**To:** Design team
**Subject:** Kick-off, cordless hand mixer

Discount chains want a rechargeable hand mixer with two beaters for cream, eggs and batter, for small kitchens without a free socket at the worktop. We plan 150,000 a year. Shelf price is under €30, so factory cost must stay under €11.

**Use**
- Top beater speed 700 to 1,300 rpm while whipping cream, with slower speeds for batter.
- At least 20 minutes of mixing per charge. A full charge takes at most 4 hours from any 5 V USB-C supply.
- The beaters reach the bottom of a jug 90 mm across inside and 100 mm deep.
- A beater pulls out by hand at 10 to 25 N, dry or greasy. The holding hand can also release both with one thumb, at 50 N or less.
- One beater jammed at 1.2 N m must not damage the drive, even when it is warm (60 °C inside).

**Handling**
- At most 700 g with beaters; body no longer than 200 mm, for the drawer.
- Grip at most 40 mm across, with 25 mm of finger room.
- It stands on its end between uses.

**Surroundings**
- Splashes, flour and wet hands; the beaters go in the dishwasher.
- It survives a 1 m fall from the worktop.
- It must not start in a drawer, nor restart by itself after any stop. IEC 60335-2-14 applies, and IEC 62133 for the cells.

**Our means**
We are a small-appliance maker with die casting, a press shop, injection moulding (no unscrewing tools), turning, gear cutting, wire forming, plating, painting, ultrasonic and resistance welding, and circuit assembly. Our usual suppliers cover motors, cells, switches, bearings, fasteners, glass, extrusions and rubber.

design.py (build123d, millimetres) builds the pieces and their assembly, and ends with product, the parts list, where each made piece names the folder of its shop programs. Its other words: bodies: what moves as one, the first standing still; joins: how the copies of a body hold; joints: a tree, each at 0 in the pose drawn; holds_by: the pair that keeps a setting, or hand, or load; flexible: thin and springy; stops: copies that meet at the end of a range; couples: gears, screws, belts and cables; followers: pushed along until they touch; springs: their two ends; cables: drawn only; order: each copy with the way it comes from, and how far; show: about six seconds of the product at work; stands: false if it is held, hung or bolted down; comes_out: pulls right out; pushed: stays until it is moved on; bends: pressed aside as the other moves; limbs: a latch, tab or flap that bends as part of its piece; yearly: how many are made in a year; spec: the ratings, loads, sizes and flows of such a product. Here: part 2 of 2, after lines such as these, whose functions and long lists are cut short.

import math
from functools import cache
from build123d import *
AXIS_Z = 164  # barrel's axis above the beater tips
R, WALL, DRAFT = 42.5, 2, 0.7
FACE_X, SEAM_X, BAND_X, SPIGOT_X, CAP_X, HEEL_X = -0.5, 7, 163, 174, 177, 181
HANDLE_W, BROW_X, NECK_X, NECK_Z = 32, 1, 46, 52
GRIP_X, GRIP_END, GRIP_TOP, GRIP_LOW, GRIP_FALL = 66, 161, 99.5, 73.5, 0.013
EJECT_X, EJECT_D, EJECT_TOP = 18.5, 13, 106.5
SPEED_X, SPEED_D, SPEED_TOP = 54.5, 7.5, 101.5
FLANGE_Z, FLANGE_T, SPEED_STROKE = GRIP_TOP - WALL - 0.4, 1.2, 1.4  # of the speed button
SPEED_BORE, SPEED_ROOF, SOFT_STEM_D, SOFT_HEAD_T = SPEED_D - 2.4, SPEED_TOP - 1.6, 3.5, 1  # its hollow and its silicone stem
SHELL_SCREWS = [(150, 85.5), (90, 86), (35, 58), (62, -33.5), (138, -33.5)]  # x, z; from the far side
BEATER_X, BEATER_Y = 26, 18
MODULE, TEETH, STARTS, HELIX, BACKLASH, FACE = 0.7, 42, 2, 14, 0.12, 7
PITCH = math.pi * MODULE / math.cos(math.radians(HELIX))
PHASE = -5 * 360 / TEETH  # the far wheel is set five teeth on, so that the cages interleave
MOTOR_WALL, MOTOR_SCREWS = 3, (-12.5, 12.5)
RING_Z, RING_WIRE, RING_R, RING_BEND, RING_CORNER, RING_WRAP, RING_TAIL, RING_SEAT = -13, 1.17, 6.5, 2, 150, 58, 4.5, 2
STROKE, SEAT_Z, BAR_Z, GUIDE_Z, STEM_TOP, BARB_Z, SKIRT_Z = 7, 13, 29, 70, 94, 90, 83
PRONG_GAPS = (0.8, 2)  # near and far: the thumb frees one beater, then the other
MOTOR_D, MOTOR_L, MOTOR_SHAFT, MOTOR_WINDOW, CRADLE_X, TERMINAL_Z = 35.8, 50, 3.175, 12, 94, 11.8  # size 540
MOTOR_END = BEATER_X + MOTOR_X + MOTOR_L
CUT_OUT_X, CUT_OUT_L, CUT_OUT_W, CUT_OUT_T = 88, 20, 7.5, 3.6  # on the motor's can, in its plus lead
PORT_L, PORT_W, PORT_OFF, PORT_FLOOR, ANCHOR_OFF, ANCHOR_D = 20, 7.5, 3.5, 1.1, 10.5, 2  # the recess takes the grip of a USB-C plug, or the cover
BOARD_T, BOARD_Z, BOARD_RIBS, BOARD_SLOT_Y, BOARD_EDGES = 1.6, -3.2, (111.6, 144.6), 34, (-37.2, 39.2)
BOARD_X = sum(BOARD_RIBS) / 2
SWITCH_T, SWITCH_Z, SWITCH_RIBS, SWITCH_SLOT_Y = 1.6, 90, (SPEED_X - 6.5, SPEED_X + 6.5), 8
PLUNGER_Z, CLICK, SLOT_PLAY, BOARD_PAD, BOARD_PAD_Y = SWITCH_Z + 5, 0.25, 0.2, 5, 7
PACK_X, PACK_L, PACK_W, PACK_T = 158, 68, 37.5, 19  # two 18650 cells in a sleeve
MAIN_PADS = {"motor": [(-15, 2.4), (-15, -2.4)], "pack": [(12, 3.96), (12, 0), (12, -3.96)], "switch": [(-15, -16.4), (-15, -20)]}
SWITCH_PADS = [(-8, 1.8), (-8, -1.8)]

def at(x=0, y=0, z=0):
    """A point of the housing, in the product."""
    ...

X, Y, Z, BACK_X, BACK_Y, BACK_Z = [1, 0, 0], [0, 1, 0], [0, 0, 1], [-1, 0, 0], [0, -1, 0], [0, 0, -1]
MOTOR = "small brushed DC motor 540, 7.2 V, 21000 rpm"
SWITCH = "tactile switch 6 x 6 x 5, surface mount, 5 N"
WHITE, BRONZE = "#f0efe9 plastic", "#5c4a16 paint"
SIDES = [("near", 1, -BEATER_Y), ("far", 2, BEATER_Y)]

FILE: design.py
MADE = {
    "Near shell": ("ABS", WHITE), "Far shell": ("ABS", WHITE), "Front cover": ("ABS", WHITE), "Heel cap": ("ABS", WHITE),
    "Heel band": ("ABS", BRONZE), "Bezel": ("ABS", BRONZE), "Window": ("PC", "#6d706c plastic"), "Strip": ("ABS", "#94979a plastic"),
    "Eject button": ("ABS", WHITE), "Speed button": ("ABS", WHITE), "Button stem": ("silicone", "white rubber"), "Ejector": ("acetal (POM)", "white plastic"),
    "Ejector spring": ("spring steel", "steel"), "Retaining ring": ("stainless spring steel 301", "stainless steel"),
    "Gear frame": ("PA6-GF30", "black plastic"), "Gear lid": ("PA6-GF30", "black plastic"),
    "Worm": ("free-cutting steel 11SMnPb30", "steel"), "Worm wheel": ("acetal (POM)", "white plastic"),
    "Spindle guide": ("PA6", "#e8e2cc plastic"), "Felt ring": ("felt", "grey felt"), "Port cover": ("silicone", "white rubber"),
    "Beater shaft": ("stainless steel 304, cold drawn", "polished stainless steel"),  # to a yield of about 450 MPa
    "Beater loop": ("stainless steel 304", "polished stainless steel"),
    "Main board": ("FR4", "green"), "Switch board": ("FR4", "green"),
}


def copies(name, count):
    return [f"{name}-{k + 1}" for k in range(count)]

def put(names, way, travel, **more):
    return {"put": [names] if isinstance(names, str) else names, "from": way, "travel": travel, **more}


def lead(colour, d, *points):
    return {"d": d, "finish": f"{colour} plastic", "through": [["housing", *point] for point in points]}


def pad(x, y, up=BOARD_T):
    return at(BOARD_X + x, y, BOARD_Z + up)


product = {
    "name": "Cordless hand mixer",
    "yearly": 150000,
    "stands": False,  # held in the hand at work; at rest it stands on its heel
    "pieces": {
        **{name: {"folder": name.lower().replace(" ", "_"), "material": material, "finish": finish, **({"flexible": True} if name == "Retaining ring" else {})}
           for name, (material, finish) in MADE.items()},
        "Motor": {"bought": MOTOR, "material": "steel", "finish": "zinc steel", "grams": 158,
                  "threads": [{"male": False, "d": 3, "pitch": 0.5, "from": [x, 0, 0], "to": [x, 0, -3]} for x in MOTOR_SCREWS]},
        "Motor shaft": {"bought": MOTOR, "material": "steel", "finish": "steel", "grams": 1},
        "Switch": {"bought": SWITCH, "material": "PA6", "finish": "black plastic", "grams": 0.25},
        "Switch plunger": {"bought": SWITCH, "material": "POM", "finish": "grey plastic", "grams": 0.03},
        "Battery pack": {"bought": "lithium-ion pack 2S 18650, 7.4 V 1500 mAh, 10 A, with protection board and thermistor", "material": "steel", "finish": "blue plastic", "grams": 92},
        "Cut-out": {"bought": "bimetal thermal cut-out KSD9700, 80 C, opens when hot, 10 A", "material": "PBT-GF30", "finish": "white plastic", "grams": 2},
        "Foam pad": {"bought": "self-adhesive EVA foam pad 30 x 12 x 1.5", "material": "EVA foam", "finish": "black rubber", "grams": 0.05},
        "Board pad": {"bought": "self-adhesive EVA foam pad 5 x 5 x 1.5", "material": "EVA foam", "finish": "black rubber", "grams": 0.01},
        "Thrust ball": {"bought": "BALL 4"},  # in grease, shut in the frame; it turns with the worm
        "Thrust screw": {"bought": "ISO4026 M4x8"},  # hardened, flat point: run up to the ball, backed off to END_PLAY and locked
        "Thrust nut": {"bought": "ISO4035 M4"},
        "Motor screw": {"bought": "ISO7045 M3x6"},
        **{name: {"bought": "TAPPING 2.9x9.5"} for name in ("Lid screw", "Drive screw", "Shell screw", "Heel screw")},
    },
    "bodies": {
        "housing": ["Near shell-1"],
        "rotor": ["Motor shaft-1", "Worm-1"],
        **{f"{s} wheel": [f"Worm wheel-{k}", f"Retaining ring-{k}"] for s, k, _ in SIDES},
        **{f"{s} beater": [f"Beater shaft-{k}", f"Beater loop-{2 * k - 1}", f"Beater loop-{2 * k}"] for s, k, _ in SIDES},
        "ejector": ["Ejector-1", "Eject button-1"],
        "button": ["Speed button-1", "Button stem-1"],
        "plunger": ["Switch plunger-1"],
    },
    "joins": [
        ["Worm-1", "Motor shaft-1", "press"], ["Cut-out-1", "Motor-1", "glue"], ["Switch-1", "Switch board-1", "solder"],
        ["Front cover-1", "Near shell-1", "snap"], ["Front cover-1", "Far shell-1", "snap"], ["Eject button-1", "Ejector-1", "snap"],
        *[[f"Retaining ring-{k}", f"Worm wheel-{k}", "snap"] for k in (1, 2)],
        *[[f"Foam pad-{k}", "Battery pack-1", "glue"] for k in (1, 2)],
        *[[f"Board pad-{k}", "Switch board-1", "glue"] for k in (1, 2)], ["Button stem-1", "Speed button-1", "press"],
        *[[f"Felt ring-{k}", "Gear frame-1", "glue"] for k in (1, 2)],
        ["Bezel-1", "Near shell-1", "glue"], ["Window-1", "Bezel-1", "glue"], ["Port cover-1", "Far shell-1", "snap"],
        *[[f"Beater loop-{k + 1}", f"Beater shaft-{k // 2 + 1}", "weld"] for k in range(4)],  # resistance welds along the lapped tabs and at the tip
        *[[f"Beater loop-{k}", f"Beater loop-{k + 1}", "weld"] for k in (1, 3)],  # where they cross
    ],
    "joints": [
        # a press of 1.5 s unlocks the controller, and only a click within the next 5 s starts the motor
        # it limits the motor to 8 A (0.3 N m at the beaters) and stops it after 1 s at that limit, or after a run of 10 minutes
        # it also stops it when the sensor at the main board's power transistors reaches 85 C; the boards' components are left out
        # it latches off when the driven motor draws under 0.3 A for 0.2 s: the cut-out has opened, and closes again on a dead circuit
        # every stop, reset or loss of supply drops both gates and locks it, so only a new unlock and click start the motor; its program is left out
        {"name": "motor", "type": "hinge", "on": "housing", "moves": "rotor", "at": at(BEATER_X), "axis": BACK_X},
        *[{"name": f"{s} spindle", "type": "hinge", "on": "housing", "moves": f"{s} wheel", "at": at(BEATER_X, y), "axis": Z} for s, _, y in SIDES],
        *[{"name": f"{s} socket", "type": "slide", "on": f"{s} wheel", "moves": f"{s} beater", "at": at(BEATER_X, y, RING_Z), "axis": BACK_Z, "range": [0, 45], "comes_out": True,
           "holds_by": [f"Retaining ring-{k}", f"Beater shaft-{k}"]} for s, k, y in SIDES],
        {"name": "eject", "type": "slide", "on": "housing", "moves": "ejector", "at": at(EJECT_X, 0, GUIDE_Z), "axis": BACK_Z, "range": [0, STROKE]},
        # the switch clicks 0.6 into the button's stroke; the soft stem takes up the rest, and ribs take the thumb
        {"name": "speed", "type": "slide", "on": "housing", "moves": "button", "at": at(SPEED_X, 0, GRIP_TOP), "axis": BACK_Z, "range": [0, SPEED_STROKE]},
        {"name": "click", "type": "slide", "on": "housing", "moves": "plunger", "at": at(SPEED_X, 0, PLUNGER_Z), "axis": BACK_Z, "range": [0, CLICK]},
    ],
    "stops": [{"joint": "eject", "at": 0, "between": ["Ejector-1", "Near shell-1"]}, {"joint": "eject", "at": STROKE, "between": ["Ejector-1", "Gear lid-1"]},
              {"joint": "speed", "at": SPEED_STROKE, "between": ["Speed button-1", "Near shell-1"]}],  # both shells share the stops of the near one
    "couples": [{"follows": f"{s} spindle", "drive": "motor", "ratio": y / BEATER_Y * STARTS / TEETH, "between": [f"Worm wheel-{k}", "Worm-1"]} for s, k, y in SIDES],
    "followers": [
        {"joint": "click", "between": ["Switch plunger-1", "Button stem-1"], "toward": -1},
        *[{"joint": f"{s} socket", "between": [f"Beater shaft-{k}", "Ejector-1"], "pushed": True} for s, k, _ in SIDES],
    ],
    "limbs": [{"name": "port", "of": "Port cover-1", "box": [[-PORT_L, -PORT_W, -0.1], [ANCHOR_OFF - 3, PORT_W, 2 * WALL]], "at": at(BOARD_X + ANCHOR_OFF - 3, R), "axis": BACK_Z, "range": [0, 90]}],
    "bends": [[f"Retaining ring-{k}", f"Beater shaft-{k}"] for k in (1, 2)],
    "springs": [*[{"copy": f"Ejector spring-{k}", "from": ["housing", at(BEATER_X, y, SEAT_Z)], "to": ["ejector", at(BEATER_X, y, BAR_Z)]} for _, k, y in SIDES],
                {"copy": "Button stem-1", "from": ["button", at(SPEED_X, 0, SPEED_ROOF)], "to": ["plunger", at(SPEED_X, 0, PLUNGER_Z)]}],
    "cables": [
        lead("red", 2, [pad(*MAIN_PADS["motor"][0]), Z], [at(CUT_OUT_X + CUT_OUT_L / 2, 2, (MOTOR_D + CUT_OUT_T) / 2), BACK_X]),
        lead("red", 2, [at(CUT_OUT_X + CUT_OUT_L / 2, -2, (MOTOR_D + CUT_OUT_T) / 2), X], [at(MOTOR_END + 5.5, 0, TERMINAL_Z), BACK_Z]),
        lead("black", 2, [pad(*MAIN_PADS["motor"][1], 0), BACK_Z], [at(MOTOR_END + 5.5, 0, -TERMINAL_Z), BACK_X]),
        # the pack's three leads end in a plug on the board's header
        *[lead(colour, d, [pad(x, y), Z], [at(BOARD_X + x + 3, y, 14), X], [at(PACK_X - PACK_T / 2, y, 9), X])
          for colour, d, (x, y) in zip(("red", "black", "white"), (2, 2, 1), MAIN_PADS["pack"])],
        *[lead(colour, 1, [pad(*spot), Z], [at(CRADLE_X + 10, y, 26), BACK_X], [at(SPEED_X, y, 26), BACK_X], [at(NECK_X - 4.5, y, 45), Z], [at(NECK_X - 3.5, y, 68), Z],
               [at(SPEED_X + x, y, SWITCH_Z - SWITCH_T), Z]) for colour, spot, (x, y) in zip(("yellow", "black"), MAIN_PADS["switch"], SWITCH_PADS)],
    ],
    "order": [
        *[{"group": f"{s} beater", "steps": [{"put": [f"Beater shaft-{k}"]}, put(f"Beater loop-{2 * k - 1}", BACK_Z, 70), put(f"Beater loop-{2 * k}", BACK_Z, 70)]} for s, k, _ in SIDES],
        {"group": "motor", "steps": [{"put": ["Motor-1", "Motor shaft-1"]}, put("Worm-1", BACK_X, 15), put("Cut-out-1", Z, 10)]},
        {"group": "drive", "steps": [
            {"put": ["Gear frame-1"]}, put(copies("Felt ring", 2), BACK_Z, 10), put("Thrust nut-1", Z, 15), put("Thrust screw-1", BACK_X, 12), put("Thrust ball-1", X, 50),
            put(copies("Worm wheel", 2), Z, 65), put("Gear lid-1", Z, 20), put(copies("Lid screw", 4), Z, 15),  # the setting pins go in now, and come out once the motor is screwed on
            put("@motor", X, 45, lead=STARTS * PITCH, at=at(BEATER_X)), put(copies("Motor screw", 2), BACK_X, 55),  # only the rotor turns as it is wound in
            put("Thrust nut-2", BACK_X, 10), put("Retaining ring-1", BACK_X, 15), put("Retaining ring-2", Vector(BACK_X).rotate(Axis.Z, PHASE), 15), put("Spindle guide-1", BACK_Z, 15),
            put(copies("Ejector spring", 2), Z, 20), put("Ejector-1", Z, 45)]},
        {"group": "switch", "steps": [{"put": ["Switch board-1"]}, put(["Switch-1", "Switch plunger-1"], Z, 10), put(copies("Board pad", 2), Z, 10)]},
        {"group": "button", "steps": [{"put": ["Speed button-1"]}, put("Button stem-1", BACK_Z, 10)]},
        {"group": "pack", "steps": [{"put": ["Battery pack-1"]}, put("Foam pad-1", BACK_Y, 10), put("Foam pad-2", Y, 10)]},
        {"put": ["Near shell-1"]}, put("Bezel-1", Y, 50), put("Window-1", Y, 50), put("Main board-1", Y, 50), put("@pack", Y, 50), put("@drive", Y, 50), put(copies("Drive screw", 2), Y, 70),
        put("@switch", Y, 20), put("@button", Y, 15), put("Strip-1", Y, 20), put("Far shell-1", Y, 50), put(copies("Shell screw", len(SHELL_SCREWS)), Y, 55),
        put("Front cover-1", BACK_X, 40), put("Eject button-1", Z, 25), put("Heel band-1", X, 20), put("Heel cap-1", X, 15), put(copies("Heel screw", 4), X, 20), put("Port cover-1", Y, 10),
        put("@near beater", BACK_Z, 45), put("@far beater", BACK_Z, 45),
    ],
    "show": [
        {"move": {"speed": SPEED_STROKE}, "seconds": 1.5}, {"move": {"speed": 0}, "light": True, "seconds": 0.2},
        {"move": {"speed": SPEED_STROKE}, "seconds": 0.2}, {"move": {"speed": 0}, "seconds": 0.1},
        {"move": {"motor": 3 * 360 * TEETH / STARTS}, "seconds": 2.3, "steady": True},
        {"move": {"speed": SPEED_STROKE}, "seconds": 0.2}, {"move": {"speed": 0}, "light": False, "seconds": 0.2},
        {"move": {"eject": STROKE}, "seconds": 1.3}, {"move": {"eject": 0}, "seconds": 0.5},
    ],
    "spec": {
        "volts": 7.4, "watts": 28, "run_hours": 0.39, "size": [HEEL_X - FACE_X, 2 * R, AXIS_Z + EJECT_TOP], "grams": 630,
        "work": [{"drive": "eject", "by": "finger", "out": "near socket", "travel": STROKE - PRONG_GAPS[0], "newtons": 25}],
        "loads": [{"joint": "near spindle", "newton_metres": 1.2}, {"joint": "eject", "newtons": 50}],
    },
}
